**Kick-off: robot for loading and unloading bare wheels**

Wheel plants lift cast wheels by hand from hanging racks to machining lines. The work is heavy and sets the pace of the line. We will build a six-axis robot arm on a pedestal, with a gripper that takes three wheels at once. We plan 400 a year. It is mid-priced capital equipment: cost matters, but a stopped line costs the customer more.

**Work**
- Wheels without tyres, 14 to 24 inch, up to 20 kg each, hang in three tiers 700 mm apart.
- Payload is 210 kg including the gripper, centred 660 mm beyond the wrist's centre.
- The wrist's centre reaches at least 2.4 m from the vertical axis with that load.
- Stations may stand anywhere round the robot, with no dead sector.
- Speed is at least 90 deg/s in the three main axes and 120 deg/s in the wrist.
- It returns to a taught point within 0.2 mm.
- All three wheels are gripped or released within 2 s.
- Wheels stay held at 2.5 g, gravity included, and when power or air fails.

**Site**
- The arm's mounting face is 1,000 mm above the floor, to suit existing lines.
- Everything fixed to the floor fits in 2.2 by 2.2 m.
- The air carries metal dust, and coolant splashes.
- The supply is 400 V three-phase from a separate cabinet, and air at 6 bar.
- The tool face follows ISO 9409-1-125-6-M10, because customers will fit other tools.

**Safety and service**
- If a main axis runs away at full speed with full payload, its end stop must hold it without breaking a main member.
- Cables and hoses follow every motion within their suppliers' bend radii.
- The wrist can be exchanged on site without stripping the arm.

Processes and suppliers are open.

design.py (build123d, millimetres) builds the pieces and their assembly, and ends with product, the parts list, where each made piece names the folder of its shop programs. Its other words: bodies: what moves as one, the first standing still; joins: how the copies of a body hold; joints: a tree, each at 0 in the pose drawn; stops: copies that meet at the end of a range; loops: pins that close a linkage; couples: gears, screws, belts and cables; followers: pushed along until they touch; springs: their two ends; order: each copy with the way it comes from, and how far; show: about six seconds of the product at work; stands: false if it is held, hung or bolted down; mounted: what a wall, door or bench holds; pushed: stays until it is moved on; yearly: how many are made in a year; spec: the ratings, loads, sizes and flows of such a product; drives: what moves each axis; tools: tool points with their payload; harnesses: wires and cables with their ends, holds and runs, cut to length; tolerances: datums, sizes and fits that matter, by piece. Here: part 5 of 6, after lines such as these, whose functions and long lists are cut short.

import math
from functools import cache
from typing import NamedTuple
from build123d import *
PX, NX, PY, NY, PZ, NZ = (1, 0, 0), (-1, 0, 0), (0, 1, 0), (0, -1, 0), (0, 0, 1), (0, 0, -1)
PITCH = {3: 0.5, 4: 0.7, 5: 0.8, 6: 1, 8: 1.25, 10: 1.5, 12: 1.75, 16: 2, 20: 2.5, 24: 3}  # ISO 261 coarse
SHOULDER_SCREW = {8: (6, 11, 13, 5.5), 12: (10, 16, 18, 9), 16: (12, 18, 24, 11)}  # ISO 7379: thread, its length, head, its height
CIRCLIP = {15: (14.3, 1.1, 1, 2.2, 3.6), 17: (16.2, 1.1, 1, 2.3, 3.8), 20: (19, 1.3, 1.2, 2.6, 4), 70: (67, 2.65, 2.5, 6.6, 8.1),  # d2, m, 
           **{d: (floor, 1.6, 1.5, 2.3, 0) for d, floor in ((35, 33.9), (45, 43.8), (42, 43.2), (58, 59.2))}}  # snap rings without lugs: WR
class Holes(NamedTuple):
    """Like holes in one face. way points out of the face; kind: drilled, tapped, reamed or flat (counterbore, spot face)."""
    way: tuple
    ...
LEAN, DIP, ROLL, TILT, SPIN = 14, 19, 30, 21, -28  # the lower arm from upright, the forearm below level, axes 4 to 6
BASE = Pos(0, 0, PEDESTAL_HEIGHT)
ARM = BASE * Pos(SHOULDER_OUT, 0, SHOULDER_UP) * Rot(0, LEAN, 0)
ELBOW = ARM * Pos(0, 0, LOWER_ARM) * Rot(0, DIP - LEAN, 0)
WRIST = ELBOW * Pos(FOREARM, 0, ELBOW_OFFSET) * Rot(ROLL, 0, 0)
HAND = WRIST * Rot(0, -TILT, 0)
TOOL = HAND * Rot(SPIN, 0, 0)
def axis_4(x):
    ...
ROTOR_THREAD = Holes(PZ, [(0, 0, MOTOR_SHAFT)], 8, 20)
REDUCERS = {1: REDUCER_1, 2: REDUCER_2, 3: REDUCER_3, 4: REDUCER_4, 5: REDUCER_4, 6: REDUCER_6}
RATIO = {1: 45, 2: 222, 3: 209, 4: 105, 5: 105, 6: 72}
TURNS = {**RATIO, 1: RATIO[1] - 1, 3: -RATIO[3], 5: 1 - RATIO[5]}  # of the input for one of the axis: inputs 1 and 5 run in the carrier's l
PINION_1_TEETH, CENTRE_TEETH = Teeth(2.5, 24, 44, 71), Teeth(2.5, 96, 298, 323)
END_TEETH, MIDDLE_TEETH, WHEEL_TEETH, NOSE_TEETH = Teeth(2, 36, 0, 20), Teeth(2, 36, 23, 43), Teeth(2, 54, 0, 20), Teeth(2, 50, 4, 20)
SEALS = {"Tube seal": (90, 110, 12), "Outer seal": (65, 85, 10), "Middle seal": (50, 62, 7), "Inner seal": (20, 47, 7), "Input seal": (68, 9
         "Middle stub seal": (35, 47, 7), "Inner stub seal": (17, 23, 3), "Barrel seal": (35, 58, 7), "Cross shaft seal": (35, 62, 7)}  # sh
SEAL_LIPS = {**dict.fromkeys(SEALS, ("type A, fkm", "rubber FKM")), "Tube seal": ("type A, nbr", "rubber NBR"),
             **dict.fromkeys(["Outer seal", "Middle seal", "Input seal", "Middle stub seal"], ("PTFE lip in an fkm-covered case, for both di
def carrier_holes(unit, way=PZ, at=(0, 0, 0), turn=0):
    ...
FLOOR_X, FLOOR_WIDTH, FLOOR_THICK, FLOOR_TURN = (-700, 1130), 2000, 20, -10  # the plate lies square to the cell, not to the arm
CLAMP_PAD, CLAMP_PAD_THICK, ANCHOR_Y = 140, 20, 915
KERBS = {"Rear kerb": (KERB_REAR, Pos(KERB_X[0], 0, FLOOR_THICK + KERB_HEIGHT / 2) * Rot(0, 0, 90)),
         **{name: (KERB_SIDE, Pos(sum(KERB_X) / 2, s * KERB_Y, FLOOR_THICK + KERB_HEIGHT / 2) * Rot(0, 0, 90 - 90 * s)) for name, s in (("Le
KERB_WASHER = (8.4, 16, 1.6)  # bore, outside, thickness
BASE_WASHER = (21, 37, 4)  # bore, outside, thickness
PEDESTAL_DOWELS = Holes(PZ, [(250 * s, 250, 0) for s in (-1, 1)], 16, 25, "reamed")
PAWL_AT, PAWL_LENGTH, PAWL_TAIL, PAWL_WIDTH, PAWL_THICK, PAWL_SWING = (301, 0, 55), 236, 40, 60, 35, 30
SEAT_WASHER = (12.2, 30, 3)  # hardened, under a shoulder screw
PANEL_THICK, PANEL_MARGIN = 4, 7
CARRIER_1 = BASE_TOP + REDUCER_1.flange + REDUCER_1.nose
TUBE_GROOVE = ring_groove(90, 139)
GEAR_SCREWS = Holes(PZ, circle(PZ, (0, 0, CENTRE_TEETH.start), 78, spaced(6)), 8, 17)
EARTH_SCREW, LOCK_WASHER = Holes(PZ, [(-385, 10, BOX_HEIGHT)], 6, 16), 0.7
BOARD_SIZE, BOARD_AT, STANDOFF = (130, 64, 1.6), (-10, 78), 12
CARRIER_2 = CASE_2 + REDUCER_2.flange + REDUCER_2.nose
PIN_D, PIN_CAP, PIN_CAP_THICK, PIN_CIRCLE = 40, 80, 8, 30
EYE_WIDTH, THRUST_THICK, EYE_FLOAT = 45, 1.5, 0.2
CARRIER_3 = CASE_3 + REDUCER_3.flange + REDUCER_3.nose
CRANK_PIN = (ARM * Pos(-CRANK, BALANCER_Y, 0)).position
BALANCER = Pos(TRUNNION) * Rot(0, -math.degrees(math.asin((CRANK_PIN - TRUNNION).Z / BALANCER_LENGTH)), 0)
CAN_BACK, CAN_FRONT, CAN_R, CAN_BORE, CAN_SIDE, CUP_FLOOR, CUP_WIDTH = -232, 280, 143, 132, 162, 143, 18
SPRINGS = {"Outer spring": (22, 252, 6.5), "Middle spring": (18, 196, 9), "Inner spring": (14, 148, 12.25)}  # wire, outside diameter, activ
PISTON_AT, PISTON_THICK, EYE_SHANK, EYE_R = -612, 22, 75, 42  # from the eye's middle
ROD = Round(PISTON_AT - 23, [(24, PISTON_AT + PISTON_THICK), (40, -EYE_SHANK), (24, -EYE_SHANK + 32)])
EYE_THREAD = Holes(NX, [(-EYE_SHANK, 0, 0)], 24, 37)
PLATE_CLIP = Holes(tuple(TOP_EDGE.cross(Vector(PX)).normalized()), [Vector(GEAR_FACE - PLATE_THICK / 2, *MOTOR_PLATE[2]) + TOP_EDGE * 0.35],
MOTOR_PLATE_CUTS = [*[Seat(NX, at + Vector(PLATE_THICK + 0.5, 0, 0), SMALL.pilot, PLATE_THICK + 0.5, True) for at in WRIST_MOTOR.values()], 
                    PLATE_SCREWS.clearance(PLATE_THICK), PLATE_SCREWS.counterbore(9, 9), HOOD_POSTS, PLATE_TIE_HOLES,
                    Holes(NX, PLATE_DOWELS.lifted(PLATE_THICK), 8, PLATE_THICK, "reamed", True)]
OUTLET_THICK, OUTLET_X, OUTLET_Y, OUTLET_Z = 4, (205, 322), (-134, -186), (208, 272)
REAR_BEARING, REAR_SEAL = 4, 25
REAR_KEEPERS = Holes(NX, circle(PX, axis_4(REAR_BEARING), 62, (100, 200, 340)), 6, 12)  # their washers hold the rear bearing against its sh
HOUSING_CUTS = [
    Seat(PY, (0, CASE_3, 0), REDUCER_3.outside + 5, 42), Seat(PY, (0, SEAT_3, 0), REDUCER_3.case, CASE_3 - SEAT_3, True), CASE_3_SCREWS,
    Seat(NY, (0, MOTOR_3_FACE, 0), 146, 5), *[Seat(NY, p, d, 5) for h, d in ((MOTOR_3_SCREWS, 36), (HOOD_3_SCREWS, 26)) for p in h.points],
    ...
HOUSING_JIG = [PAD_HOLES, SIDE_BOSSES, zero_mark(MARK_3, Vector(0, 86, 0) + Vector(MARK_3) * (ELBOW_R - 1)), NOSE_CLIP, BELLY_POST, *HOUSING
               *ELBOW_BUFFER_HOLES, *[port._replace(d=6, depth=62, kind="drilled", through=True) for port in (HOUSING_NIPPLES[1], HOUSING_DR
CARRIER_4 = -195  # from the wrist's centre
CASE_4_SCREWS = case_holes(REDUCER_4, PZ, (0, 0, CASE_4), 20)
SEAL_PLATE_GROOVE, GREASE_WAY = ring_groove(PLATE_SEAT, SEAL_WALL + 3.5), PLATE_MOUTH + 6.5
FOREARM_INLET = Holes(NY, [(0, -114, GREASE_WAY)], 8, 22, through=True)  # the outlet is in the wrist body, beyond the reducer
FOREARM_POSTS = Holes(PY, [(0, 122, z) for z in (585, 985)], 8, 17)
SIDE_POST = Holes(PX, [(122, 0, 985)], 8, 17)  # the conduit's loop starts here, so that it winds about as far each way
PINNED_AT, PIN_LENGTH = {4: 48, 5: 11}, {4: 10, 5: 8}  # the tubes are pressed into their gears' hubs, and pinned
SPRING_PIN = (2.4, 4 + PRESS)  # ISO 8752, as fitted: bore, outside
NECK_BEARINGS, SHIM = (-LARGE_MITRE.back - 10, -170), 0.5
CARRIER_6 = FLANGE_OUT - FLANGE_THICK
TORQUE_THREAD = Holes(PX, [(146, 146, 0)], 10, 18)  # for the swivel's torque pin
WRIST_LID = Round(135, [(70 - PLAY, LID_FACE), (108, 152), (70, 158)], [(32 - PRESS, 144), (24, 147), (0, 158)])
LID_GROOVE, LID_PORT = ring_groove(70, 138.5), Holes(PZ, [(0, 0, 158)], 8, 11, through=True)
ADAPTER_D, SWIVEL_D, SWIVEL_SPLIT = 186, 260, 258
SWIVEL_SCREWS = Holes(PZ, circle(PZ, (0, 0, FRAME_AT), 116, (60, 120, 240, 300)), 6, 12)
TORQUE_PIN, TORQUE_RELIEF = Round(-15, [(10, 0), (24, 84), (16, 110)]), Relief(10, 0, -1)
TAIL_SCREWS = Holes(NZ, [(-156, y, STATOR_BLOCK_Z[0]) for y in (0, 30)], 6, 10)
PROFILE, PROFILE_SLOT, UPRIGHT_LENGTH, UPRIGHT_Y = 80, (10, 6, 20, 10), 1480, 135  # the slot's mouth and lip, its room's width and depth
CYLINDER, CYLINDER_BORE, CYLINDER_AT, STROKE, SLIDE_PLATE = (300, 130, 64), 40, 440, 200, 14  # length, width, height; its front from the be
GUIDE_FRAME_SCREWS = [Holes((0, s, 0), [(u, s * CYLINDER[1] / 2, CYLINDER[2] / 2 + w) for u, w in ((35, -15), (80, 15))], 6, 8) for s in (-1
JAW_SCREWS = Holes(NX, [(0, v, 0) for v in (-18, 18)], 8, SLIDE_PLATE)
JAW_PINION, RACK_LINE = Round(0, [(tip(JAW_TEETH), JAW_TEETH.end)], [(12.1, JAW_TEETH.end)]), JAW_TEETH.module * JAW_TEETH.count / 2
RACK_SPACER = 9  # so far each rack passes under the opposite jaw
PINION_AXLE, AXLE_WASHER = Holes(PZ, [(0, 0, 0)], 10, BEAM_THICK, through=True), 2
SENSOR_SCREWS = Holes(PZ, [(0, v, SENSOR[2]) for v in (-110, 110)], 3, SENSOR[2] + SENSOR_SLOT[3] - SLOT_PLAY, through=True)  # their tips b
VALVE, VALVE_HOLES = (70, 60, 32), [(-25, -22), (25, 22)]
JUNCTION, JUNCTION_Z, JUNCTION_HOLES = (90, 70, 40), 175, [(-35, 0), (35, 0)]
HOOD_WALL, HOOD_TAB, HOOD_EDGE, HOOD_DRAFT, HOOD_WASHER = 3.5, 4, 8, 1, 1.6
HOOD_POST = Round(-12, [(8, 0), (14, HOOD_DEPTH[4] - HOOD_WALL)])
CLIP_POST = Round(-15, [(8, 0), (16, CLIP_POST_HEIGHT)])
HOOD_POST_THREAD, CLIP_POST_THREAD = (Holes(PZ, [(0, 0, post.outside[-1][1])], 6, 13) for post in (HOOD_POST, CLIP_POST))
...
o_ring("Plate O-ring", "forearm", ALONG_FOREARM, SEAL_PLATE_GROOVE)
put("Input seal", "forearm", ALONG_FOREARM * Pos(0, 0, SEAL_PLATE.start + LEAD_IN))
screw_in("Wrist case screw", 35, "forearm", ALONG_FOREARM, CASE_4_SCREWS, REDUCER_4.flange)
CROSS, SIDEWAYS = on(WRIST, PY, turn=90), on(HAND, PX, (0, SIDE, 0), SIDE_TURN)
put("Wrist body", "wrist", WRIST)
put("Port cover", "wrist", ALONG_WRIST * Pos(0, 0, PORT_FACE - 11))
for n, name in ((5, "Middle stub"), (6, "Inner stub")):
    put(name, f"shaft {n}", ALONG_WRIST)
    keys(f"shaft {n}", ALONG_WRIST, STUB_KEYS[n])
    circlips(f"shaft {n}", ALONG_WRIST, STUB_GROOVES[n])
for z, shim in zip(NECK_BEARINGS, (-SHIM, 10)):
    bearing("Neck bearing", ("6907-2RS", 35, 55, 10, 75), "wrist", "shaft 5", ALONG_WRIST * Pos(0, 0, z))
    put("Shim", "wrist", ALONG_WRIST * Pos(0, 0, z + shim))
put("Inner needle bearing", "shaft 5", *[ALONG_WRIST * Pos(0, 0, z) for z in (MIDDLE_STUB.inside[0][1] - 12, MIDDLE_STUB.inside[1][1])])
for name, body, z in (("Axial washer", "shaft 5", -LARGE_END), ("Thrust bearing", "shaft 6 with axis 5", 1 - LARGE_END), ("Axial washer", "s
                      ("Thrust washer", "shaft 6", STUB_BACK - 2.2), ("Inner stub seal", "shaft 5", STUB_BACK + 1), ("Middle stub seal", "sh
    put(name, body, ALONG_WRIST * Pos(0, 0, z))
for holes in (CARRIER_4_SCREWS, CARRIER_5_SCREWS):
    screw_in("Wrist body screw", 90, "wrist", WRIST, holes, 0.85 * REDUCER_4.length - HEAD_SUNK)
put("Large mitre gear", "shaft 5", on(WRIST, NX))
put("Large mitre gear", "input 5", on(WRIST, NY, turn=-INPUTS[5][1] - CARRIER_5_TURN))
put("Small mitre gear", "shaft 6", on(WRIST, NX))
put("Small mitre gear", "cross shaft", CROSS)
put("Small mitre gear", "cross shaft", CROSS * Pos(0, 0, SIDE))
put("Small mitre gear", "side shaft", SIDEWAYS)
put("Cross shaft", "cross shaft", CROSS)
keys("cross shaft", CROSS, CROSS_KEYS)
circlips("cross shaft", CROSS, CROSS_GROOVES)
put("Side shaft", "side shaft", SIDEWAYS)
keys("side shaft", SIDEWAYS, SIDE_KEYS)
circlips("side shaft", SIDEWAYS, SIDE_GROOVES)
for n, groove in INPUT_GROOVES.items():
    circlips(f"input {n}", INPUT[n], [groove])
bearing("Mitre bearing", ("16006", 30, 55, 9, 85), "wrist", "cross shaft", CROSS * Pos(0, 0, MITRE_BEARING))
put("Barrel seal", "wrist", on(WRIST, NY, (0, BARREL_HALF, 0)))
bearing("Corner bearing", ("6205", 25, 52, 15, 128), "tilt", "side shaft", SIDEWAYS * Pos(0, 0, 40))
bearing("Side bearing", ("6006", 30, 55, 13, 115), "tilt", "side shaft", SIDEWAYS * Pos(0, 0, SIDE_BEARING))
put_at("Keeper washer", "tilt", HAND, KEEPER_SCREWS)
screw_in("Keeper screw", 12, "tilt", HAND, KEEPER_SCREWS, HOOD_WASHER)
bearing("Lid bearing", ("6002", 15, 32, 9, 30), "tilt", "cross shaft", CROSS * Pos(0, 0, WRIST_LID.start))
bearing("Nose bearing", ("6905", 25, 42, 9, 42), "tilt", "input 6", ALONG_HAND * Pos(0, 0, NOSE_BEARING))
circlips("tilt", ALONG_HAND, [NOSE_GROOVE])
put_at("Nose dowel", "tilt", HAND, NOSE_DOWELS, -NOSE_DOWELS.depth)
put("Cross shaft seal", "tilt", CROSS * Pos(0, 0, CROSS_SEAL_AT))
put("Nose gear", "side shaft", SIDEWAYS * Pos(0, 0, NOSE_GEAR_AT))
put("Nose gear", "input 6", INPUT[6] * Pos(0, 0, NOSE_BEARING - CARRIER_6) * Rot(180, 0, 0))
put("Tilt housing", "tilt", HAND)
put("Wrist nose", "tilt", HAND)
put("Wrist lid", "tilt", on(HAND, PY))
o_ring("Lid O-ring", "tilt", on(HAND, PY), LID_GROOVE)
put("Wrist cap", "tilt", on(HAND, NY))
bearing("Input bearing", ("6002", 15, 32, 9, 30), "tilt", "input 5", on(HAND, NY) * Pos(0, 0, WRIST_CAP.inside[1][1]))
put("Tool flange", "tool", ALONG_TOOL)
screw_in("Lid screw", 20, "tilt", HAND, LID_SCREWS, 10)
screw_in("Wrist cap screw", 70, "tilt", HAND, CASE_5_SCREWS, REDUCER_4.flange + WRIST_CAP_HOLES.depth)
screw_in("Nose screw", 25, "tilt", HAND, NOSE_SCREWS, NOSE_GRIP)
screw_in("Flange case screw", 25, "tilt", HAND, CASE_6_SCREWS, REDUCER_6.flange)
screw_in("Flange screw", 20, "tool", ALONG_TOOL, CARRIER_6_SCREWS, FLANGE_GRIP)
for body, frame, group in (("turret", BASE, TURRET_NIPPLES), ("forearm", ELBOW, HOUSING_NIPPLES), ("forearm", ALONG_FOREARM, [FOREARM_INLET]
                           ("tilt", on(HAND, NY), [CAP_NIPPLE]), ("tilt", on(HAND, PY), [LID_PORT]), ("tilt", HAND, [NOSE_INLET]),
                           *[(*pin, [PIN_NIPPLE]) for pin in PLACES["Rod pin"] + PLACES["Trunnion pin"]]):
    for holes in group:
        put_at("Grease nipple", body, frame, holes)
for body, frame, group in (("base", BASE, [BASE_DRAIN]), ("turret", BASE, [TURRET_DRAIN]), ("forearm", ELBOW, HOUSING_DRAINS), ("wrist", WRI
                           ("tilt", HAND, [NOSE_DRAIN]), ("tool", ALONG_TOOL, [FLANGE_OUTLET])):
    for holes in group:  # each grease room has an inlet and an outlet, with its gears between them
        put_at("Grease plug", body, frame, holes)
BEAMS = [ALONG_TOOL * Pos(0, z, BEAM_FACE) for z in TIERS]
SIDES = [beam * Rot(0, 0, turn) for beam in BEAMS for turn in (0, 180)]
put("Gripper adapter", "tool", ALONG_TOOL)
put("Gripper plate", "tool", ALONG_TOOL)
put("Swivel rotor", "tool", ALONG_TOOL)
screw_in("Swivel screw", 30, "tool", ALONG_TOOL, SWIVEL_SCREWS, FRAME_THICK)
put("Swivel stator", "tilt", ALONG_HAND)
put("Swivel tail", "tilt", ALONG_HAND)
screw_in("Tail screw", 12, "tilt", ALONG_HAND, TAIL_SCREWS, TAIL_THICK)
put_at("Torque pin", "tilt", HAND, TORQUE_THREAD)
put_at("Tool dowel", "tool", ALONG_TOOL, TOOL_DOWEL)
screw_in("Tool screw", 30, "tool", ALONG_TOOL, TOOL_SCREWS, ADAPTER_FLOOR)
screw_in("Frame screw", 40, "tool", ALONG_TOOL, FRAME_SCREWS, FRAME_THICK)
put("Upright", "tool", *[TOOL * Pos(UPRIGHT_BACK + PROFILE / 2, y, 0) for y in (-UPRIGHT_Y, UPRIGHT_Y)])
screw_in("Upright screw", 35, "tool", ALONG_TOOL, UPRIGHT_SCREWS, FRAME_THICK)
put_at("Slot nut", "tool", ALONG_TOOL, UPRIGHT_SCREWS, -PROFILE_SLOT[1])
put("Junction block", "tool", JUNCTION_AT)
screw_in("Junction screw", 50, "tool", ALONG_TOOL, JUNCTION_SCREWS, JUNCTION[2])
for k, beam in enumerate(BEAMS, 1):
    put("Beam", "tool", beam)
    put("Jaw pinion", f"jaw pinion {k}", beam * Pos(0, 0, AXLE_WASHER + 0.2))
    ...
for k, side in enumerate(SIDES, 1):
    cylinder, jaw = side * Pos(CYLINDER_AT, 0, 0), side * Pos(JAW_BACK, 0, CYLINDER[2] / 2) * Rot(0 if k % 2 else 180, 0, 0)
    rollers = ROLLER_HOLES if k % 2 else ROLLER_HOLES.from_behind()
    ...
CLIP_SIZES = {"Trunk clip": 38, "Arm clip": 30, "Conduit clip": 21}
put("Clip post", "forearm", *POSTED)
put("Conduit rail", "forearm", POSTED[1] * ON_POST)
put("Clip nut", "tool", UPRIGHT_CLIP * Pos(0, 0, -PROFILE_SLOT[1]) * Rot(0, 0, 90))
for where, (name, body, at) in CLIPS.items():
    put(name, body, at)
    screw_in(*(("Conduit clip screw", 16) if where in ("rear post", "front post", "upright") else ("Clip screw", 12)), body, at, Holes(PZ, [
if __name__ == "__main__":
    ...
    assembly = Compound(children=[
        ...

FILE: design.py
        *placed("Plate dowel", make_ring(0, 8, 24)),  # Plate dowel
        *placed("Nose dowel", make_ring(0, 8, 20)),  # Nose dowel
        *placed("Outer pin", make_ring(*SPRING_PIN, PIN_LENGTH[4])),  # Outer pin
        *placed("Middle pin", make_ring(*SPRING_PIN, PIN_LENGTH[5])),  # Middle pin
        *placed("Tool dowel", make_tool_dowel()),  # Tool dowel
        *placed("Rod nut", make_rod_nut()),  # Rod nut
        *placed("Anchor", make_anchor(FLOOR_THICK + CLAMP_PAD_THICK)),  # Anchor
        *placed("Foot anchor", make_anchor(FLOOR_THICK)),  # Foot anchor
        *placed("Kerb washer", make_ring(*KERB_WASHER)),  # Kerb washer
        *placed("Grease nipple", make_grease_nipple()),  # Grease nipple
        *placed("Power socket", make_panel_socket("Power")),  # Power socket
        *placed("Power hood", make_cable_hood("Power")),  # Power hood
        *placed("Signal socket", make_panel_socket("Signal")),  # Signal socket
        *placed("Signal hood", make_cable_hood("Signal")),  # Signal hood
        *placed("Base dowel", make_ring(0, PEDESTAL_DOWELS.d, 55)),  # Base dowel
        *placed("Base washer", make_ring(*BASE_WASHER)),  # Base washer
        *placed("Seat washer", make_ring(*SEAT_WASHER)),  # Seat washer
        *placed("Pawl screw", make_shoulder_screw(16, 40)),  # Pawl screw
        *placed("Pawl washer", make_ring(16.1, 30, 4)),  # Pawl washer
        *placed("Eye washer", make_ring(PIN_D + 0.1, 66, THRUST_THICK)),  # Eye washer
        *placed("Trunnion washer", make_ring(22, 38, THRUST_THICK)),  # Trunnion washer
        *placed("Battery box", make_battery_box()),  # Battery box
        *placed("Air inlet", make_bulkhead(PANEL_THICK)),  # Air inlet
        *placed("Tool outlet", make_bulkhead(OUTLET_THICK)),  # Tool outlet
        *placed("Bulkhead nut", make_bulkhead_nut()),  # Bulkhead nut
        *placed("Standoff", make_standoff()),  # Standoff
        *placed("Trunk clip", make_clip(CLIP_SIZES["Trunk clip"])),  # Trunk clip
        *placed("Arm clip", make_clip(CLIP_SIZES["Arm clip"])),  # Arm clip
        *placed("Conduit clip", make_clip(CLIP_SIZES["Conduit clip"])),  # Conduit clip
        *placed("Slot nut", make_slot_nut(8)),  # Slot nut
        *placed("Clip nut", make_slot_nut(6)),  # Clip nut
        *placed("Swivel rotor", make_swivel_rotor()),  # Swivel rotor
        *placed("Swivel stator", make_swivel_stator()),  # Swivel stator
        *placed("Cylinder body", make_cylinder_body()),  # Cylinder body
        *placed("Cylinder slide", make_cylinder_slide()),  # Cylinder slide
        *placed("Valve", make_block(VALVE, VALVE_HOLES)),  # Valve
        *placed("Junction block", make_block(JUNCTION, JUNCTION_HOLES)),  # Junction block
        *placed("Roller screw", make_shoulder_screw(16, 50)),  # Roller screw
        *placed("Pinion axle", make_shoulder_screw(12, 16)),  # Pinion axle
        *placed("Axle washer", make_ring(10.5, 20, AXLE_WASHER)),  # Axle washer
        *placed("Rack guide", make_shoulder_screw(8, 12)),  # Rack guide
        *placed("Guide washer", make_ring(6.4, 18, HOOD_WASHER)),  # Guide washer
        *placed("Rack spacer", make_ring(6.4, 12, RACK_SPACER)),  # Rack spacer
        *placed("Roller washer", make_ring(*SEAT_WASHER)),  # Roller washer
        *placed("Jaw sensor", make_jaw_sensor()),  # Jaw sensor
        *placed("Circlip 15", make_circlip(15)),  # Circlip 15
        *placed("Circlip 20", make_circlip(20)),  # Circlip 20
        *placed("Circlip 17", make_circlip(17)),  # Circlip 17
        *placed("Circlip 35", make_circlip(35)),  # Circlip 35
        *placed("Circlip 42", make_circlip(42)),  # Circlip 42
        *placed("Circlip 45", make_circlip(45)),  # Circlip 45
        *placed("Circlip 58", make_circlip(58)),  # Circlip 58
        *placed("Circlip 70", make_circlip(70)),  # Circlip 70
        *placed("Keeper washer", make_ring(6.4, 18, HOOD_WASHER)),  # Keeper washer
        *placed("Input seal", make_lip_seal(*SEALS["Input seal"])),  # Input seal
        *placed("Tube O-ring", make_o_ring(TUBE_GROOVE.d)),  # Tube O-ring
        *placed("Plate O-ring", make_o_ring(SEAL_PLATE_GROOVE.d)),  # Plate O-ring
        *placed("Lid O-ring", make_o_ring(LID_GROOVE.d)),  # Lid O-ring
        *placed("Grease plug", make_grease_plug()),  # Grease plug
        *placed("Earth screw", make_earth_screw()),  # Earth screw
        *screws("Hood screw"),  # Hood screw
        *screws("Base bolt"),  # Base bolt
        *screws("Cover screw"),  # Cover screw
        *screws("Kerb screw"),  # Kerb screw
        *screws("Box lid screw"),  # Box lid screw
        *screws("Buffer screw"),  # Buffer screw
        *screws("Elbow buffer screw"),  # Elbow buffer screw
        *screws("Tube screw"),  # Tube screw
        *screws("Panel screw"),  # Panel screw
        *screws("Bracket screw"),  # Bracket screw
        *screws("Socket screw"),  # Socket screw
        *screws("Standoff screw"),  # Standoff screw
        *screws("Board screw"),  # Board screw
        *screws("Input gear screw"),  # Input gear screw
        *screws("Centre gear screw"),  # Centre gear screw
        *screws("Base case screw"),  # Base case screw
        *screws("Turret screw"),  # Turret screw
        *screws("Shoulder case screw"),  # Shoulder case screw
        *screws("Shoulder screw"),  # Shoulder screw
        *screws("Elbow screw"),  # Elbow screw
        *screws("Balancer lid screw"),  # Balancer lid screw
        *screws("Cap screw"),  # Cap screw
        *screws("Pin screw"),  # Pin screw
        *screws("Elbow case screw"),  # Elbow case screw
        *screws("Plate screw"),  # Plate screw
        *screws("Forearm screw"),  # Forearm screw
        *screws("Wrist case screw"),  # Wrist case screw
        *screws("Wrist body screw"),  # Wrist body screw
        *screws("Keeper screw"),  # Keeper screw
        *screws("Lid screw"),  # Lid screw
        *screws("Wrist cap screw"),  # Wrist cap screw
        *screws("Nose screw"),  # Nose screw
        *screws("Flange case screw"),  # Flange case screw
        *screws("Flange screw"),  # Flange screw
        *screws("Tool screw"),  # Tool screw
        *screws("Frame screw"),  # Frame screw
        *screws("Swivel screw"),  # Swivel screw
        *screws("Tail screw"),  # Tail screw
        *screws("Outlet screw"),  # Outlet screw
        *screws("Guide frame screw"),  # Guide frame screw
        *screws("Upright screw"),  # Upright screw
        *screws("Junction screw"),  # Junction screw
        *screws("Beam screw"),  # Beam screw
        *screws("Valve screw"),  # Valve screw
        *screws("Cylinder screw"),  # Cylinder screw
        *screws("Jaw screw"),  # Jaw screw
        *screws("Rack screw"),  # Rack screw
        *screws("Sensor screw"),  # Sensor screw
        *screws("Large motor screw"),  # Large motor screw
        *screws("Small motor screw"),  # Small motor screw
        *screws("Wrist pinion screw"),  # Wrist pinion screw
        *screws("Turret pinion screw"),  # Turret pinion screw
        *screws("Clip screw"),  # Clip screw
        *screws("Conduit clip screw"),  # Conduit clip screw
    ])

# ================================================================ the product
def each(name, *numbers):
    """The copies of a piece: all of them, or those numbered."""
    return [f"{name}-{k}" for k in numbers or range(1, len(PLACES[name]) + 1)]


def share(name, k, count):
    """The k-th of count equal shares of a piece's copies."""
    size = len(PLACES[name]) // count
    return each(name)[k * size:(k + 1) * size]


def point(frame, *at):
    return (frame * Pos(*at)).position


def toward(frame, way):
    return (point(frame, way) - frame.position).normalized()


def motor(n):
    return [c for part in ("stator", "rotor", "brake", "encoder", "bearing") for c in share(f"{'Large' if n < 4 else 'Small'} motor {part}", (n - 1) % 3, 3)]


def motor_screws(n):
    return share(f"{'Large' if n < 4 else 'Small'} motor screw", (n - 1) % 3, 3)


def reducer(n):
    size = UNITS[n][0]
    return [c for part in REDUCER_SHARES for c in share(f"{size} reducer {part}", n == 5, 1 + (size == "Wrist"))] + each(f"Input gear {n}") * (n not in (2, 3))


def rings(name, k=1):
    return [f"{name} outer ring-{k}", f"{name} inner ring-{k}"]


def thread(d, start, end, male=False, pitch=None):
    return {"male": male, "d": d, "pitch": pitch or PITCH[d], "from": start, "to": end}


def stud(d, start, end, male=True, pitch=None):
    return [thread(d, (0, 0, start), (0, 0, end), male, pitch)]


def tapped(*features):
    return [thread(h.d, a, b) for h in features if isinstance(h, Holes) and h.kind == "tapped" for a, b in zip(h.points, h.lifted(-h.depth))]


def bought(name, grams, finish="steel", material="steel", threads=()):
    return {"bought": name, "grams": grams, "finish": finish, "material": material, **({"threads": threads} if threads else {})}


def shoulder_screw(d, length, grams):
    thread, threaded, *_ = SHOULDER_SCREW[d]
    return bought(f"shoulder screw {d} x {length}, M{thread}, ISO 7379, 12.9", grams, BLACKENED, threads=stud(thread, -threaded, 0))


YELLOW, GREY, LIGHT_GREY, BLACKENED = "#f7d408 paint", "#8d9aa2 paint", "#c9cdcb paint", "blackened steel"
S235, GEAR_STEEL, C45, CRMO = "mild steel S235", "case-hardening steel 16MnCr5", "steel C45", "alloy steel 42CrMo4"
IRON, DUCTILE, A356, AL = "cast iron", "ductile iron", "aluminium A356", "aluminium 6061-T6"
MADE = {
    "Floor plate": (S235, "#66778a paint"), "Pedestal shell": (S235, GREY), "Pedestal rib": (S235, GREY), "Pedestal top": (S235, GREY),
    "Base": (IRON, "#6f7775 paint"), "Connector panel": (S235, "#6f7775 paint"), "Encoder board": ("FR4", "green"), "Guard tube": (C45, "steel"),
    "Turret": (DUCTILE, YELLOW), "Lower arm": (DUCTILE, YELLOW), "Balancer can": (DUCTILE, YELLOW), "Balancer cap": (DUCTILE, YELLOW), "Balancer lid": (S235, YELLOW),
    "Balancer rod": (CRMO, "chrome"), "Piston": (DUCTILE, BLACKENED), "Rod eye": (C45, YELLOW), "Rod pin": (GEAR_STEEL, BLACKENED), "Trunnion pin": (GEAR_STEEL, BLACKENED),
    "Elbow housing": (A356, YELLOW), "Motor plate": (AL, YELLOW), "Forearm": (A356, YELLOW),
    **dict.fromkeys(["Outer shaft", "Middle shaft", "Inner shaft"], (CRMO, "steel")),
    "Wrist body": (DUCTILE, YELLOW), "Tilt housing": (DUCTILE, YELLOW), "Wrist nose": (DUCTILE, YELLOW), "Wrist lid": (AL, YELLOW), "Wrist cap": (AL, YELLOW),
    "Middle stub": (CRMO, "steel"), "Cross shaft": (CRMO, "steel"), "Side shaft": (CRMO, "steel"), "Tool flange": (C45, BLACKENED),
    "Gripper adapter": (AL, "#3a3c3e paint"), "Gripper plate": (AL, LIGHT_GREY), "Upright": ("aluminium 6063-T6", LIGHT_GREY),
    "Beam spacer": (AL, "aluminium"), "Beam": (AL, "#857a66 paint"), "Jaw": (AL, "aluminium"), "Roller": ("acetal (POM)", "white plastic"),
    **dict.fromkeys(["Centre gear", "Turret pinion", "End pinion", "Middle pinion", "Outer shaft gear", "Middle shaft gear", "Inner shaft gear", "Nose gear"], (GEAR_STEEL, "steel")),
    **dict.fromkeys(["Turret hood", "Shoulder hood", "Elbow hood", "Wrist motor hood"], ("PC-ABS V0", "#f7d408 plastic")),
    **dict.fromkeys(["Hood post", "Clip post"], ("free-cutting steel 11SMnPb30", "zinc steel")),
    "Seal plate": (AL, "aluminium"), "Rack": (C45, BLACKENED), "Jaw pinion": ("brass C360", "brass"), **dict.fromkeys(SPRINGS, ("spring steel", BLACKENED)),
    "Stop pawl": ("structural steel S355", BLACKENED), "Trunk bracket": (S235, "zinc steel"), "Inner stub": (GEAR_STEEL, "steel"), "Conduit rail": (S235, "#3a3c3e paint"),
    "Base cover": (S235, "zinc steel"), **dict.fromkeys(["Buffer", "Elbow buffer"], (S235, YELLOW)), **dict.fromkeys(["Middle steady", "Inner steady"], ("phosphor bronze", "bronze")),
    "Clamp pad": (S235, "#c6cacd paint"), **dict.fromkeys(KERBS, ("aluminium 6063-T6", "aluminium")), "Box lid": (S235, GREY),
    "Guide frame": ("aluminium 5052", "#857a66 paint"), "Torque pin": (C45, BLACKENED), "Swivel tail": (S235, "#3a3c3e paint"), "Outlet bracket": (S235, "zinc steel")}
PLANNED_THREADS = {
    "Balancer rod": stud(24, ROD.start, PISTON_AT + 10) + stud(24, -EYE_SHANK, ROD.outside[-1][1]), "Rod eye": tapped(EYE_THREAD),
    "Hood post": stud(8, HOOD_POST.start, 0) + tapped(HOOD_POST_THREAD), "Clip post": stud(8, CLIP_POST.start, 0) + tapped(CLIP_POST_THREAD),
    "Torque pin": stud(TORQUE_THREAD.d, TORQUE_PIN.start, 0),
    "Motor plate": tapped(*MOTOR_PLATE_CUTS, PLATE_CLIP), "Elbow housing": tapped(*HOUSING_CUTS, *HOUSING_JIG), "Forearm": tapped(CASE_4_SCREWS, FOREARM_POSTS, SIDE_POST, FOREARM_INLET)}

# servo motors: name, grams, continuous and peak N m, amps; gearing ahead of each reducer; reducers: rated N m, grams
SERVOS = {"Large": ("AC servo motor 5.5 kW 400 V, 36 N m, 4000 rpm, flange 174, with seals, brake and absolute encoder", 26000, 36, 95, 14),
          "Small": ("AC servo motor 2.3 kW 400 V, 11 N m, 4000 rpm, flange 130, with seals, brake and absolute encoder", 9600, 11, 32, 7)}
FIRST_STAGE = {1: CENTRE_TEETH.count / PINION_1_TEETH.count, 2: 1, 3: 1, **dict.fromkeys((4, 5, 6), WHEEL_TEETH.count / END_TEETH.count)}
REDUCER_RATING = {1: (4900, 112000), 2: (7000, 92000), 3: (5450, 59000), 4: (1375, 15600), 5: (1375, 15600), 6: (735, 7700)}
REDUCER_SHARES = {"case": 0.3, "carrier": 0.4, "crank": 0.025, "disc": 0.075, "bearing": 0.02, "seal": 0.001, "O-ring": 0.0002}
SLIM_SHARES = REDUCER_SHARES | {"case": 0.19, "carrier": 0.52, "bearing": 0.015}  # reducer 6 has a slim case round a large carrier
INPUT_GRAMS = {1: 8700, 2: 1100, 3: 1100, 4: 1700, 5: 1320, 6: 470}
EFFICIENCY = 0.85

pieces = {name: {"folder": name.lower().replace(" ", "_"), "material": material, "finish": finish} for name, (material, finish) in MADE.items()}
for name, planned in PLANNED_THREADS.items():
    pieces[name]["threads"] = planned
pieces |= {name: {"bought": f"ISO4762 M{d}x{length}", "finish": BLACKENED} for name, (d, length) in SCREWS.items()}  # class 12.9, set with threadlocker
for size, (name, grams, *_) in SERVOS.items():
    pieces |= {f"{size} motor stator": bought(name, 0.54 * grams, "black paint"), f"{size} motor rotor": bought(name, 0.244 * grams, threads=tapped(ROTOR_THREAD)),
               f"{size} motor bearing": bought(name, 0.008 * grams, material="bearing steel"),
               f"{size} motor brake": bought(name, 0.16 * grams, "black paint"), f"{size} motor encoder": bought(name, 0.04 * grams, "#d5281e plastic", "PBT-GF30")}
for n, (size, *_) in UNITS.items():
    unit, (torque, grams) = REDUCERS[n], REDUCER_RATING[n]
    name = f"two-stage cycloidal reducer {unit.outside} x {unit.length}, {torque} N m, ratio {RATIO[n]}, with angular contact main bearings"
    for part, fraction in (SLIM_SHARES if n == 6 else REDUCER_SHARES).items():
        look = ("black rubber", "rubber NBR") if part in ("seal", "O-ring") else (BLACKENED if part == "case" else "steel", "steel")
        pieces[f"{size} reducer {part}"] = bought(name, fraction * grams, *look, tapped(carrier_holes(unit)) if part == "carrier" and not unit.through else ())
    pieces[f"Input gear {n}"] = bought(name, INPUT_GRAMS[n], threads=tapped(GEAR_SCREWS._replace(points=GEAR_SCREWS.lifted(-CARRIER_1))) if n == 1 else ())
for name, (number, bore, outside, width, grams) in BEARINGS.items():
    pieces |= {f"{name} {which} ring": bought(f"ball bearing {number} C3, {bore} x {outside} x {width}", part * grams, material="bearing steel")
               for which, part in (("outer", 0.7), ("inner", 0.3))}
POWER_SET = ("modular heavy-duty connector set 24 B, poles 1 to 9 for 40 A 690 V and 10 to 33 for 16 A 400 V, earth terminals PE1 to PE6 and screen clamps on its frame: "
             "housing, and hood with levers and gland")
SIGNAL_SET = "heavy-duty connector set 10 B, 42 poles 10 A 250 V: housing, and hood with levers and gland"
GUIDED_CYLINDER = f"guided air cylinder {CYLINDER_BORE} x {STROKE}, double-acting, magnetic piston, 750 N at 6 bar"
SWIVEL = f"through-bore rotary union and slip ring {ADAPTER_D} x {SWIVEL_D}, endless: one air passage 10 bar, and 12 gold circuits 2 A on M12 sockets"
pieces |= {
    "Large mitre gear": bought("mitre gear module 3, 26 teeth, bore 35 P7 with keyway, case-hardened", 420),
    "Small mitre gear": bought("mitre gear module 2.5, 19 teeth, bore 15 P7 with keyway, case-hardened", 110),
    "Pivot needle bearing": bought("drawn cup needle bearing HK4018-RS, 40 x 47 x 18, sealed on one side", 45, material="bearing steel"),
    "Eye washer": bought("thrust washer 40 x 66 x 1.5, PTFE-lined bronze", 25, "bronze", "phosphor bronze"),
    "Trunnion washer": bought("thrust washer 22 x 38 x 1.5, PTFE-lined bronze", 9, "bronze", "phosphor bronze"),
    "Inner needle bearing": bought("drawn cup needle bearing HK1712, 17 x 23 x 12", 12, material="bearing steel"),
    "Thrust bearing": bought("axial needle cage AXK1730, 17 x 30 x 2", 4, material="bearing steel"),
    "Axial washer": bought("axial washer AS1730, 17 x 30 x 1", 4, material="bearing steel"),
    "Thrust washer": bought("thrust washer 17 x 28 x 2, oil-filled sintered bronze", 6, "bronze", "sintered bronze"),
    "Shim": bought("shim rings 48 x 55, a set of about 0.5", 2),
    **{f"Circlip {d}": bought(f"{'shaft circlip DIN 471' if lug else 'snap ring WR' if floor < d else 'bore snap ring SB'} {d} x {thick}, groove {floor} x {width}",
                              round(d * thick * wide / 46, 1), BLACKENED, "spring steel") | {"flexible": True} for d, (floor, width, thick, wide, lug) in CIRCLIP.items()},
    **{name: bought(f"rotary shaft seal {d} x {bore} x {width}, {SEAL_LIPS[name][0]}", round((bore ** 2 - d ** 2) * width / 580), "black rubber", SEAL_LIPS[name][1])
       for name, (d, bore, width) in SEALS.items()},
    "Port cover": bought("end cover seal 95 x 10, nbr on steel", 60, "black rubber", "rubber NBR"),
    "Nose dowel": {"bought": "ISO2338 8x20"},
    "Outer pin": bought("spring pin ISO8752 4 x 10", 0.6, material="spring steel"), "Middle pin": bought("spring pin ISO8752 4 x 8", 0.5, material="spring steel"),
    **{f"{name} O-ring": bought(f"O-ring {d} x 2, NBR 70", d / 80, "black rubber", "rubber NBR") for name, d in (("Tube", 86), ("Plate", 175), ("Lid", 66))},
    "Grease plug": bought("seal bolt M8 x 10 with bonded washer", 10, "zinc steel", threads=stud(8, -9, 0)),
    "Earth screw": bought("earth terminal screw M6 x 16 with captive serrated lock washer, DIN 6900", 6, "zinc steel", threads=stud(6, -16, -LOCK_WASHER)),
    **dict.fromkeys(["Keeper washer", "Guide washer"], bought("large washer 6.4 x 18 x 1.6, ISO 7093", 3)),
    "Rod bush": bought("wrapped bush 40 x 44 x 50, PTFE-lined bronze", 100, "bronze", "phosphor bronze"),
    "Pinion washer": bought("shaft end washer 8.4 x 40 x 3", 28), "Hood washer": bought("large washer 6.4 x 18 x 1.6, ISO 7093", 3, "zinc steel"),
    "Key 6x18": bought("parallel key DIN6885 A 6 x 6 x 18, steel C45", 5),
    "Key 5x12": bought("parallel key DIN6885 A 5 x 5 x 12, steel C45", 2),
    "Plate dowel": {"bought": "ISO2338 8x24"}, "Tool dowel": bought("diamond locating pin 10 x 24, hardened and ground", 12, "steel"), "Rod nut": {"bought": "ISO4032 M24"},
    "Anchor": bought("bonded anchor M24 with nut and washer, its end above the floor", 400, "zinc steel"),
    "Foot anchor": bought("bonded anchor M24 with lock nut and washer, its end above the floor", 330, "zinc steel"),
    "Kerb washer": {"bought": "ISO7089 M8"},
    "Grease nipple": bought("grease nipple M8, DIN 71412 A, straight", 6, "zinc steel", threads=stud(8, -6, 0)),
    "Power socket": bought(POWER_SET, 480, "grey paint", "aluminium"), "Power hood": bought(POWER_SET, 560, "#aeb6ba paint", "aluminium"),
    "Signal socket": bought(SIGNAL_SET, 260, "grey paint", "aluminium"), "Signal hood": bought(SIGNAL_SET, 320, "#aeb6ba paint", "aluminium"),
    "Base dowel": {"bought": "ISO2338 16x55"}, "Base washer": bought("hardened washer 21 x 37 x 4, EN 14399-6", 23, BLACKENED),
    **dict.fromkeys(["Seat washer", "Roller washer"], bought("hardened and ground washer 12.2 x 30 x 3", 14, BLACKENED)),
    "Pawl washer": bought("spacer washer 16.1 x 30 x 4", 16, BLACKENED), "Pawl screw": shoulder_screw(16, 40, 113),
    "Battery box": bought("battery box with lid and 0.5 A fuse, 4 x D cells, 6 V", 750, "dark grey plastic", "ABS"),
    "Air inlet": bought("bulkhead push-in union for hose 8, M14 x 1", 30, "nickel", "brass", stud(14, -PANEL_THICK - 12, 0, pitch=1)),
    "Tool outlet": bought("bulkhead feed-through M14 x 1, for hose 8 or an M12 plug", 40, "nickel", "brass", stud(14, -OUTLET_THICK - 12, 0, pitch=1)),
    "Bulkhead nut": bought("panel nut M14 x 1", 6, "nickel", "brass", stud(14, -5, 0, False, 1)),
    "Standoff": bought("hexagon standoff M3 x 12, female-female, brass", 2, "brass", "brass", stud(3, 0, STANDOFF, False)),
    **{name: bought(f"P-clip {d} mm, band 20 wide, rubber-lined steel, M6", d, "zinc steel") for name, d in CLIP_SIZES.items()},
    "Slot nut": bought("T-slot nut for profile, slot 10, M8, steel", 24, "zinc steel", threads=stud(8, -9, 0, False)),
    "Clip nut": bought("T-slot nut for profile, slot 10, M6, steel", 26, "zinc steel", threads=stud(6, -9, 0, False)),
    "Swivel rotor": bought(SWIVEL, 2500, "#3a3c3e paint", "aluminium", tapped(SWIVEL_SCREWS)), "Swivel stator": bought(SWIVEL, 2000, "#3a3c3e paint", "aluminium", tapped(TAIL_SCREWS)),
    "Cylinder body": bought(GUIDED_CYLINDER, 2700, "#4a4238 paint", "aluminium", tapped(*GUIDE_FRAME_SCREWS)),
    "Cylinder slide": bought(GUIDED_CYLINDER, 2200, threads=tapped(JAW_SCREWS._replace(points=[(-2 - SLIDE_PLATE, v, CYLINDER[2] / 2) for _, v, _ in JAW_SCREWS.points]))),
    "Valve": bought("5/2 solenoid valve 24 V 1 W on a four-outlet base, with check valve, pressure switch and a socket for a sensor", 280, "dark grey paint", "aluminium"),
    "Junction block": bought("air and signal distributor, one inlet and three outlets", 420, "blue paint", "aluminium"),
    "Jaw sensor": bought("magnetic position sensor for an air cylinder's T-slot, 224 range, 24 V, 4 to 20 mA, M8 plug", 60, "black plastic", "PBT-GF30", tapped(SENSOR_SCREWS)),
    "Pinion axle": shoulder_screw(12, 16, 39), "Rack guide": shoulder_screw(8, 12, 12), "Roller screw": shoulder_screw(16, 50, 128),
    "Axle washer": {"bought": "ISO7089 M10"}, "Rack spacer": bought("spacer 6.4 x 12 x 9, steel", 6, BLACKENED)}

bodies = {link: [] for link in LINKS}
for name, places in PLACES.items():
    for copy, (body, _) in zip(each(name), places):
        bodies.setdefault(body, []).append(copy)

PRESSED = {
    "Pedestal top-1": each("Base dowel"), "Turret-1": ["Centre bearing outer ring-1", "Tube seal-1"], "Centre gear-1": ["Centre bearing inner ring-1"],
    "Balancer cap-1": ["Rod bush-1"], "Rod eye-1": each("Pivot needle bearing", 1, 2), "Balancer can-1": each("Pivot needle bearing", 3, 4),
    "Elbow housing-1": ["Rear bearing outer ring-1", "Outer seal-1", *each("Plate dowel")], "Tool flange-1": ["Tool dowel-1"], "Seal plate-1": ["Input seal-1"],
    "Outer shaft gear-1": ["Outer shaft-1", "Rear bearing inner ring-1", "Middle bearing outer ring-1", "Middle seal-1", *each("Outer pin")],
    "Middle shaft gear-1": ["Middle shaft-1", "Middle bearing inner ring-1", "Inner bearing outer ring-1", "Inner seal-1", *each("Middle pin")],
    "Middle shaft-1": ["Middle steady-1"], "Inner shaft-1": ["Inner shaft gear-1", "Inner bearing inner ring-1", "Inner steady-1"], "Inner stub-1": ["Small mitre gear-1"],
    "Middle stub-1": [*each("Neck bearing inner ring"), "Large mitre gear-1", *each("Inner needle bearing"), "Inner stub seal-1"],
    "Input gear 4-1": ["Middle stub seal-1"], "Input gear 5-1": ["Large mitre gear-2", "Input bearing inner ring-1"], "Input gear 6-1": ["Nose gear-2", "Nose bearing inner ring-1"],
    "Wrist body-1": [*each("Neck bearing outer ring"), "Mitre bearing outer ring-1", "Barrel seal-1", "Port cover-1"],
    "Cross shaft-1": ["Mitre bearing inner ring-1", "Lid bearing inner ring-1", *each("Small mitre gear", 2, 3)],
    "Side shaft-1": ["Corner bearing inner ring-1", "Side bearing inner ring-1", "Small mitre gear-4", "Nose gear-1"],
    "Tilt housing-1": ["Corner bearing outer ring-1", "Side bearing outer ring-1", "Cross shaft seal-1", *each("Nose dowel")],
    "Wrist lid-1": ["Lid bearing outer ring-1"], "Wrist cap-1": ["Input bearing outer ring-1"], "Wrist nose-1": ["Nose bearing outer ring-1"]}
joins = [[copy, seat, "press"] for seat, group in PRESSED.items() for copy in group]
joins += [["Pedestal shell-1", copy, "weld"] for copy in ("Floor plate-1", "Pedestal top-1", *each("Pedestal rib"))]  # MAG fillet welds
joins += [[copy, "Floor plate-1", "weld"] for copy in each("Pedestal rib") + each("Clamp pad")]


def hinge(name, fixed, moving, frame, way=PZ, at=(0, 0, 0), **more):
    return {"name": name, "type": "hinge", "on": fixed, "moves": moving, "at": point(frame, at), "axis": toward(frame, way), **more}


AXES = {1: (BASE, PZ, (0, 0, CARRIER_1), -185, 185, 120), 2: (ARM, PY, (0, CARRIER_2, 0), -60 - LEAN, 76 - LEAN, 105),
        3: (ELBOW, PY, (0, CARRIER_3, 0), -233 - DIP + LEAN, 79 - DIP + LEAN, 110), 4: (WRIST, PX, (CARRIER_4, 0, 0), -360 - ROLL, 360 - ROLL, 140),
        5: (WRIST, PY, (0, 0, 0), TILT - 125, TILT + 125, 140), 6: (HAND, PX, (CARRIER_6, 0, 0), -360 - SPIN, 360 - SPIN, 220)}  # frame, way, place, range, degrees a second
# These are the bare arm's ranges. The controller narrows axis 3 by the place of axis 2
joints = [hinge(f"axis {n}", LINKS[n - 1], LINKS[n], *axis[:3], range=axis[3:5]) for n, axis in AXES.items()]
TOOL_TILT = 90  # beyond this the gripper's plate would meet the forearm, so the controller holds axis 5 within it while this tool is fitted
joints[4]["controller_limits"] = [TILT - TOOL_TILT, TILT + TOOL_TILT]
for n in MOTORS:
    row = [MOTORS[n][0], *[f"rotor {n} with axis {k}" for k in COUPLED.get(n, [])], f"rotor {n}"]
    joints += [hinge(moving, fixed, moving, ROTOR[n]) for fixed, moving in zip(row, row[1:])]
joints += [hinge(name, fixed, name, frame) for name, fixed, frame in (
    ("centre gear", "turret", INPUT[1]), ("shaft 4", "forearm", SHAFTS), ("shaft 5", "wrist", ALONG_WRIST * Pos(0, 0, NECK_BEARINGS[0])),
    ("shaft 6 with axis 5", "wrist", SHAFTS), ("shaft 6", "shaft 6 with axis 5", SHAFTS), ("input 5", "wrist", INPUT[5]),
    ("cross shaft", "tilt", CROSS * Pos(0, 0, WRIST_LID.start)), ("side shaft", "tilt", SIDEWAYS), ("input 6", "tilt", INPUT[6]))]
joints += [hinge("pawl", "base", "pawl", PAWL, at=(0, 0, PAWL_THICK / 2), range=[-PAWL_SWING, PAWL_SWING]), hinge("balancer pivot", "turret", "can", BALANCER, PY),
           {"name": "balancer stroke", "type": "slide", "on": "can", "moves": "rod", "at": point(BALANCER, CAN_FRONT), "axis": toward(BALANCER, PX), "range": [-16, 204]}]
joints += [{"name": f"jaw {k}", "type": "slide", "on": "tool", "moves": f"jaw {k}", "at": point(side, CYLINDER_AT, 0, CYLINDER[2] / 2),
            "axis": toward(side, NX), "range": [0, STROKE]} for k, side in enumerate(SIDES, 1)]
joints += [hinge(f"jaw pinion {k}", "tool", f"jaw pinion {k}", beam, at=(0, 0, 10)) for k, beam in enumerate(BEAMS, 1)]


def couple(follows, drive, ratio, follower, driver, **more):
    return {"follows": follows, "drive": drive, "ratio": ratio, "between": [follower, driver], **more}


couples = [couple(INPUTS[n][0], f"axis {n}", TURNS[n], f"Input gear {n}-1", reducer(n)[n != 5], unit=True) for n in UNITS]
couples += [couple("rotor 1", "centre gear", FIRST_STAGE[1], "Turret pinion-1", "Centre gear-1"),
            couple("rotor 4", "shaft 4", -FIRST_STAGE[4], "End pinion-1", "Outer shaft gear-1"),
            couple("shaft 5", "input 5", -1, "Large mitre gear-1", "Large mitre gear-2"),
            *[couple(*pair, -FIRST_STAGE[5], "Middle pinion-1", "Middle shaft gear-1") for pair in (("rotor 5 with axis 4", "axis 4"), ("rotor 5", "shaft 5"))],
            couple("side shaft", "input 6", -1, "Nose gear-1", "Nose gear-2"),
            couple("cross shaft", "side shaft", -1, "Small mitre gear-3", "Small mitre gear-4"),
            *[couple(*pair, 1, "Small mitre gear-1", "Small mitre gear-2") for pair in (("shaft 6 with axis 5", "axis 5"), ("shaft 6", "cross shaft"))],
            *[couple(*pair, -FIRST_STAGE[6], "End pinion-2", "Inner shaft gear-1")
              for pair in (("rotor 6 with axis 4", "axis 4"), ("rotor 6 with axis 5", "shaft 6 with axis 5"), ("rotor 6", "shaft 6"))]]
for k in (1, 2, 3):
    couples += [couple(f"jaw pinion {k}", f"jaw {2 * k - 1}", math.degrees(1 / RACK_LINE), f"Jaw pinion-{k}", f"Rack-{2 * k - 1}"),
                couple(f"jaw {2 * k}", f"jaw pinion {k}", math.radians(RACK_LINE), f"Rack-{2 * k}", f"Jaw pinion-{k}")]
loops = [{"between": ["rod", "lower arm"], "at": CRANK_PIN, "axis": PY}]


def drive(n):
    """The motor's torque through the gearing, up to what the reducer bears."""
    _, _, steady, peak, _ = SERVOS["Large" if n < 4 else "Small"]
    gain, limit = abs(TURNS[n]) * FIRST_STAGE[n] * EFFICIENCY, REDUCER_RATING[n][0]
    return {"joint": f"axis {n}", "by": motor(n)[:2], "rated": round(min(steady * gain, limit)), "peak": round(min(peak * gain, 2.5 * limit)),
            "speed": AXES[n][5], "brake": True, **({"with": f"axis {n - 1}"} if n > 4 else {})}


drives = [drive(n) for n in AXES]
drives += [{"joint": f"jaw {k}", "by": [f"Cylinder body-{k}", f"Cylinder slide-{k}"], "rated": 630, "peak": 750, "speed": 300} for k in (1, 3, 5)]


def step(copies, frame=FLOOR, way=PZ, travel=150):
    return {"put": each(copies) if isinstance(copies, str) else copies, "from": toward(frame, way), "travel": travel}


def fit(copies, travel=None):
    """Screws, posts, pins and clips go in along their own axis: a step for each direction."""
    ways = {}
    for copy in each(copies) if isinstance(copies, str) else copies:
        name, _, k = copy.rpartition("-")
        at = PLACES[name][int(k) - 1][1]
        ways.setdefault(tuple(round(v, 3) for v in toward(at, PZ)), step([], at, PZ, travel or SCREWS.get(name, (0, 30))[1] + 10))["put"].append(copy)
    return list(ways.values())


def led(copies, frame, *moves):
    return {"put": copies, "path": [point(frame, move) - frame.position for move in moves]}


def group(name, first, *steps):
    return {"group": name, "steps": [{"put": each(first) if isinstance(first, str) else first}, *steps]}


def geared_motor(n, pinion, k):
    end_screw = each("Turret pinion screw") if n == 1 else each("Wrist pinion screw", n - 3)
    return [group(f"motor {n}", motor(n), step([pinion], ROTOR[n]), *fit(each("Pinion washer", k)), *fit(end_screw)),
            step([f"@motor {n}"], ROTOR[n], NZ, 300), *fit(motor_screws(n))]


def direct_motor(n):
    return [group(f"motor {n}", motor(n), step(f"Input gear {n}", ROTOR[n]), *fit(each("Input gear screw", n - 1))),
            step([f"@motor {n}"], ROTOR[n], NZ, 300), *fit(motor_screws(n))]


SLOT_NUTS = [[copy for copy, (_, at) in zip(each("Slot nut"), PLACES["Slot nut"]) if at.position.Y * s > 0] for s in (-1, 1)]
order = [
    {"put": each("Floor plate")}, step("Pedestal shell"), *[step([rib], at, PX) for rib, (_, at) in zip(each("Pedestal rib"), PLACES["Pedestal rib"])],
    step("Pedestal top"), *fit("Clamp pad"), *fit("Anchor", 60), *fit("Foot anchor", 60),
    step("Rear kerb"), step("Left kerb"), step("Right kerb"), *fit("Kerb washer"), *fit("Kerb screw"),
    group("base", "Base", step("Base cover", way=NZ), *fit("Cover screw")),
    *fit("Base dowel"), step(["@base"]), *fit("Base washer"), *fit("Base bolt"), *fit(["Seat washer-1"]), step("Stop pawl", travel=250), *fit("Pawl washer"), *fit("Pawl screw", 60),
    group("tube", "Guard tube", step("Tube O-ring", way=NZ, travel=30)), step(["@tube"]), *fit("Tube screw"),
    step(reducer(1), travel=250), *fit("Base case screw"), step("Centre gear"), *fit("Centre gear screw"),
    step(rings("Centre bearing")), group("turret", "Turret", step("Tube seal", way=NZ)), step(["@turret"]),
    *fit(each("Turret screw")[:-1], 650), led(each("Turret screw")[-1:], BASE, (0, 0, 110), (0, -250, 0)),
    *geared_motor(1, "Turret pinion-1", 1), *fit("Buffer"), *fit("Buffer screw", 80),
    *fit(["Trunk clip-2", "Arm clip-1"]), *fit(each("Clip screw", 2, 3)), *fit(each("Grease nipple", 1, 2)),
    step(reducer(2), way=PY, travel=450), *fit("Shoulder case screw"), step("Lower arm", way=PY, travel=450), *fit("Shoulder screw"),
    *direct_motor(2),
    group("spring pack", "Balancer rod", step("Piston", BALANCER, NX), *fit("Rod nut"), *[step(name, BALANCER, PX, 600) for name in reversed(SPRINGS)]),
    group("cap", "Balancer cap", step("Rod bush", BALANCER, PX)), group("eye", "Rod eye", *fit(each("Pivot needle bearing", 1, 2))),
    group("balancer", "Balancer can", *fit("Trunnion washer"), *fit(each("Pivot needle bearing", 3, 4)), step(["@spring pack"], BALANCER, PX, 600), step(["@cap"], BALANCER, PX),
          *fit("Cap screw"), step(["@eye"], BALANCER, PX)),
    step(["@balancer"], BALANCER, NX, 700), *fit("Trunnion pin", 80), step("Eye washer", ARM, NX, 80), *fit("Rod pin", 130), *fit("Pin screw"),
    step("Balancer lid", BALANCER, NX), *fit("Balancer lid screw"),
    group("elbow", "Elbow housing", step(reducer(3), way=PY, travel=250), *fit("Elbow case screw"), *fit("Plate dowel"), step("Outer seal", ELBOW, NX),
          *fit("Elbow buffer", 10), *fit("Elbow buffer screw", 50)),
    step(["@elbow"], way=NY), *fit("Elbow screw"), *direct_motor(3), step("Forearm", ELBOW, PX), *fit("Forearm screw"),
    group("seal plate", "Seal plate", step("Input seal", ELBOW, NX, 30), step("Plate O-ring", ELBOW, NX, 30)), step(["@seal plate"], ELBOW, PX),
    group("inner stub", "Inner stub", step(each("Key 5x12", 2), WRIST, PY, 20), step(["Small mitre gear-1"], WRIST, PX), step(["Circlip 15-2"], WRIST, PX),
          *[step([copy], WRIST, NX, 400) for copy in ("Axial washer-2", "Thrust bearing-1", "Axial washer-1")]),
    group("stubs", "Middle stub", step(["Inner needle bearing-1"], WRIST, NX), step("Inner stub seal", WRIST, NX), step(["Inner needle bearing-2"], WRIST, PX),
          step(rings("Neck bearing"), WRIST, PX), step("Key 6x18", WRIST, PY, 20), step(["Large mitre gear-1"], WRIST, PX), step(["Circlip 35-1"], WRIST, PX),
          step(["@inner stub"], WRIST, PX, 400), step("Thrust washer", WRIST, NX), step("Circlip 17", WRIST, NX)),
    group("wrist body", "Wrist body", step(["Shim-1"], WRIST, PX, 200), step(["@stubs"], WRIST, PX, 500), step(["Shim-2"], WRIST, NX, 250),
          step(rings("Neck bearing", 2), WRIST, NX, 250), step(["Circlip 35-2"], WRIST, NX, 250), step("Port cover", WRIST, PX),
          step(reducer(4), WRIST, NX, 250), *fit(share("Wrist body screw", 0, 2)), step("Middle stub seal", WRIST, NX)),
    step(["@wrist body"], WRIST, PX, 250), *fit("Wrist case screw"),  # in service the whole wrist comes off at these screws, and slides out of its splines
    group("inner shaft", "Inner shaft", step("Inner steady", ELBOW, PX, 30)),
    group("middle shaft", "Middle shaft gear", step("Middle shaft", ELBOW, PX), *fit("Middle pin"), step(rings("Inner bearing"), ELBOW, NX), step(["Circlip 42-1"], ELBOW, NX),
          step(["@inner shaft"], ELBOW, PX, 1050), step(["Circlip 20-1"], ELBOW, NX), step("Inner seal", ELBOW, NX), step(each("Key 5x12", 1), WRIST, PY, 20),
          step("Inner shaft gear", ELBOW, NX), step(["Circlip 15-1"], ELBOW, NX)),
    group("shafts", "Outer shaft gear", step(rings("Rear bearing"), ELBOW, PX), step("Circlip 70", ELBOW, PX), step(rings("Middle bearing"), ELBOW, NX),
          step("Circlip 58", ELBOW, NX), step("Middle seal", ELBOW, NX), step(["@middle shaft"], ELBOW, NX, 1050), step("Circlip 45", ELBOW, PX, 1000),
          step("Middle steady", ELBOW, PX, 40), step("Outer shaft", ELBOW, PX, 1000), *fit("Outer pin")),
    step(["@shafts"], ELBOW, NX, 1100),
    *[led([washer], ELBOW, (-3, 0, 0), (p - Vector(axis_4(REAR_BEARING))) / 15, (-100, 0, 0)) for washer, p in zip(each("Keeper washer"), REAR_KEEPERS.points)],
    *fit(each("Keeper screw", 1, 2, 3)),
    group("cross shaft", "Cross shaft", step(rings("Mitre bearing"), WRIST, NY), step(each("Key 5x12", 3, 4), CROSS, PX, 20), step(["Small mitre gear-2"], WRIST, NY),
          step(["Circlip 15-3"], WRIST, NY), step(["Circlip 15-4"], WRIST, PY)),
    step("Tilt housing", HAND, PX, 250), step(["@cross shaft"], WRIST, PY), step("Barrel seal", WRIST, PY), step("Cross shaft seal", WRIST, PY),
    step(["Small mitre gear-3"], WRIST, PY), step(rings("Lid bearing"), WRIST, PY),  # the shaft is backed up through the barrel's open side
    group("side shaft", "Side shaft", step(rings("Corner bearing"), HAND, NX), step(rings("Side bearing"), HAND, PX), step(each("Key 5x12", 5, 6), SIDEWAYS, PX, 20),
          step(["Small mitre gear-4"], HAND, NX), step(["Circlip 15-5"], HAND, NX)),
    step(["@side shaft"], HAND, PX), *fit(each("Keeper washer", 4, 5)), *fit(each("Keeper screw", 4, 5)), step(["Nose gear-1"], HAND, PX), step(["Circlip 20-2"], HAND, PX),
    group("nose", "Wrist nose", step(rings("Nose bearing"), HAND, PX), step(["Circlip 42-2"], HAND, PX), step(reducer(6), HAND, PX), *fit("Flange case screw"),
          step(["Nose gear-2"], HAND, NX), step(["Circlip 20-3"], HAND, NX)),
    *fit("Nose dowel"), step(["@nose"], HAND, PX), *fit("Nose screw"), group("lid", "Wrist lid", step("Lid O-ring", WRIST, NY, 30)), step(["@lid"], WRIST, PY), *fit("Lid screw"),
    group("tilt reducer", reducer(5), step(["Large mitre gear-2"], WRIST, PY), step(["Circlip 35-3"], WRIST, PY)),
    step(["@tilt reducer"], WRIST, NY), *fit(share("Wrist body screw", 1, 2)),
    step(rings("Input bearing"), WRIST, NY), step("Wrist cap", WRIST, NY), *fit("Wrist cap screw"),
    group("flange", "Tool flange", *fit("Tool dowel")), step(["@flange"], HAND, PX), *fit("Flange screw"),
    step("Motor plate", ELBOW, NX), *fit("Plate screw"),
    group("outlets", "Outlet bracket", *fit("Tool outlet"), step(each("Bulkhead nut", 3, 4), ELBOW, NX)), step(["@outlets"], ELBOW, NY), *fit("Outlet screw"),
    *geared_motor(4, "End pinion-1", 2), *geared_motor(5, "Middle pinion-1", 3), *geared_motor(6, "End pinion-2", 4),
    *fit(each("Grease nipple")[2:]), *fit("Grease plug", 12), *fit("Hood post"), *fit("Clip post"), *fit("Conduit rail"),
    *fit(each("Arm clip", 2, 3, 4, 5) + each("Conduit clip", 1, 2, 5, 6)), *fit(each("Clip screw", 4, 5, 6, 7, 9, 10)), *fit(each("Conduit clip screw", 1, 2)),
    group("panel", "Connector panel", *fit(["Power socket-1", "Signal socket-1", "Battery box-1", *each("Air inlet")]), *fit("Socket screw"),
          step(each("Bulkhead nut", 1, 2), way=PX), *fit("Standoff"), *fit("Standoff screw"), *fit("Encoder board"), *fit("Board screw"),
          step("Trunk bracket", way=PX), *fit("Bracket screw"), *fit(["Trunk clip-1"]), *fit(["Clip screw-1"])),
    # the harness is plugged and clipped to the open panel, laid round the base through its opening and drawn up the guard tube before the panel is screwed shut
    step(["@panel"], way=NX, travel=350), *fit("Panel screw"), step("Box lid", travel=40), *fit("Box lid screw"), *fit("Earth screw"), *fit(["Power hood-1", "Signal hood-1"]),
    step("Turret hood", travel=550), step("Shoulder hood", way=NY, travel=300), step("Elbow hood", way=NY, travel=300),
    step("Wrist motor hood", ELBOW, NX, 250), *fit("Hood washer"), *fit("Hood screw"),
    *fit("Torque pin"), step("Gripper adapter", TOOL, PX), *fit("Tool screw"),
    group("swivel", ["Swivel rotor-1", "Swivel stator-1"], step("Swivel tail", HAND, NX), *fit("Tail screw"), *fit(["Conduit clip-4"]), *fit(["Clip screw-8"])),
    step(["@swivel"], TOOL, PX), step("Gripper plate", TOOL, PX), *fit("Frame screw"), *fit("Swivel screw"),
    *fit("Junction block"), *fit("Junction screw"),

    *[s for k, nuts in enumerate(SLOT_NUTS, 1) for s in (
        group(f"upright {k}", each("Upright", k), step(nuts + each("Clip nut") * (k == 1), TOOL, PZ, UPRIGHT_LENGTH + 20)), step([f"@upright {k}"], TOOL, PX),
        *fit(share("Upright screw", k - 1, 2)))], *fit(each("Conduit clip", 3)), *fit(each("Conduit clip screw", 3)),
    *[s for k in range(3) for s in (
        group(f"beam {k + 1}", share("Beam", k, 3), *fit(share("Valve", k, 3)), *fit(share("Valve screw", k, 3)),
              *[step([f"Cylinder body-{j}", f"Cylinder slide-{j}"], TOOL, PX) for j in (2 * k + 1, 2 * k + 2)], *fit(share("Cylinder screw", k, 3)),
              step(share("Jaw sensor", k, 3), BEAMS[k], PX, CYLINDER[0]), *fit(share("Sensor screw", k, 3)),
              *fit(share("Guide frame", k, 3), 80), *fit(share("Guide frame screw", k, 3))),
        *fit(share("Beam spacer", k, 3)), step([f"@beam {k + 1}"], TOOL, PX), *fit(share("Beam screw", k, 3)),
        *[s for name in ("Guide washer", "Rack", "Rack guide", "Rack spacer") for s in fit(share(name, k, 3), 60)], step(share("Jaw", k, 3), TOOL, PX),
        *[s for name in ("Jaw screw", "Rack screw", "Axle washer", "Jaw pinion", "Pinion axle", "Roller washer") for s in fit(share(name, k, 3), 60)],
        *fit(share("Roller", k, 3)), *fit(share("Roller screw", k, 3), 90))]]
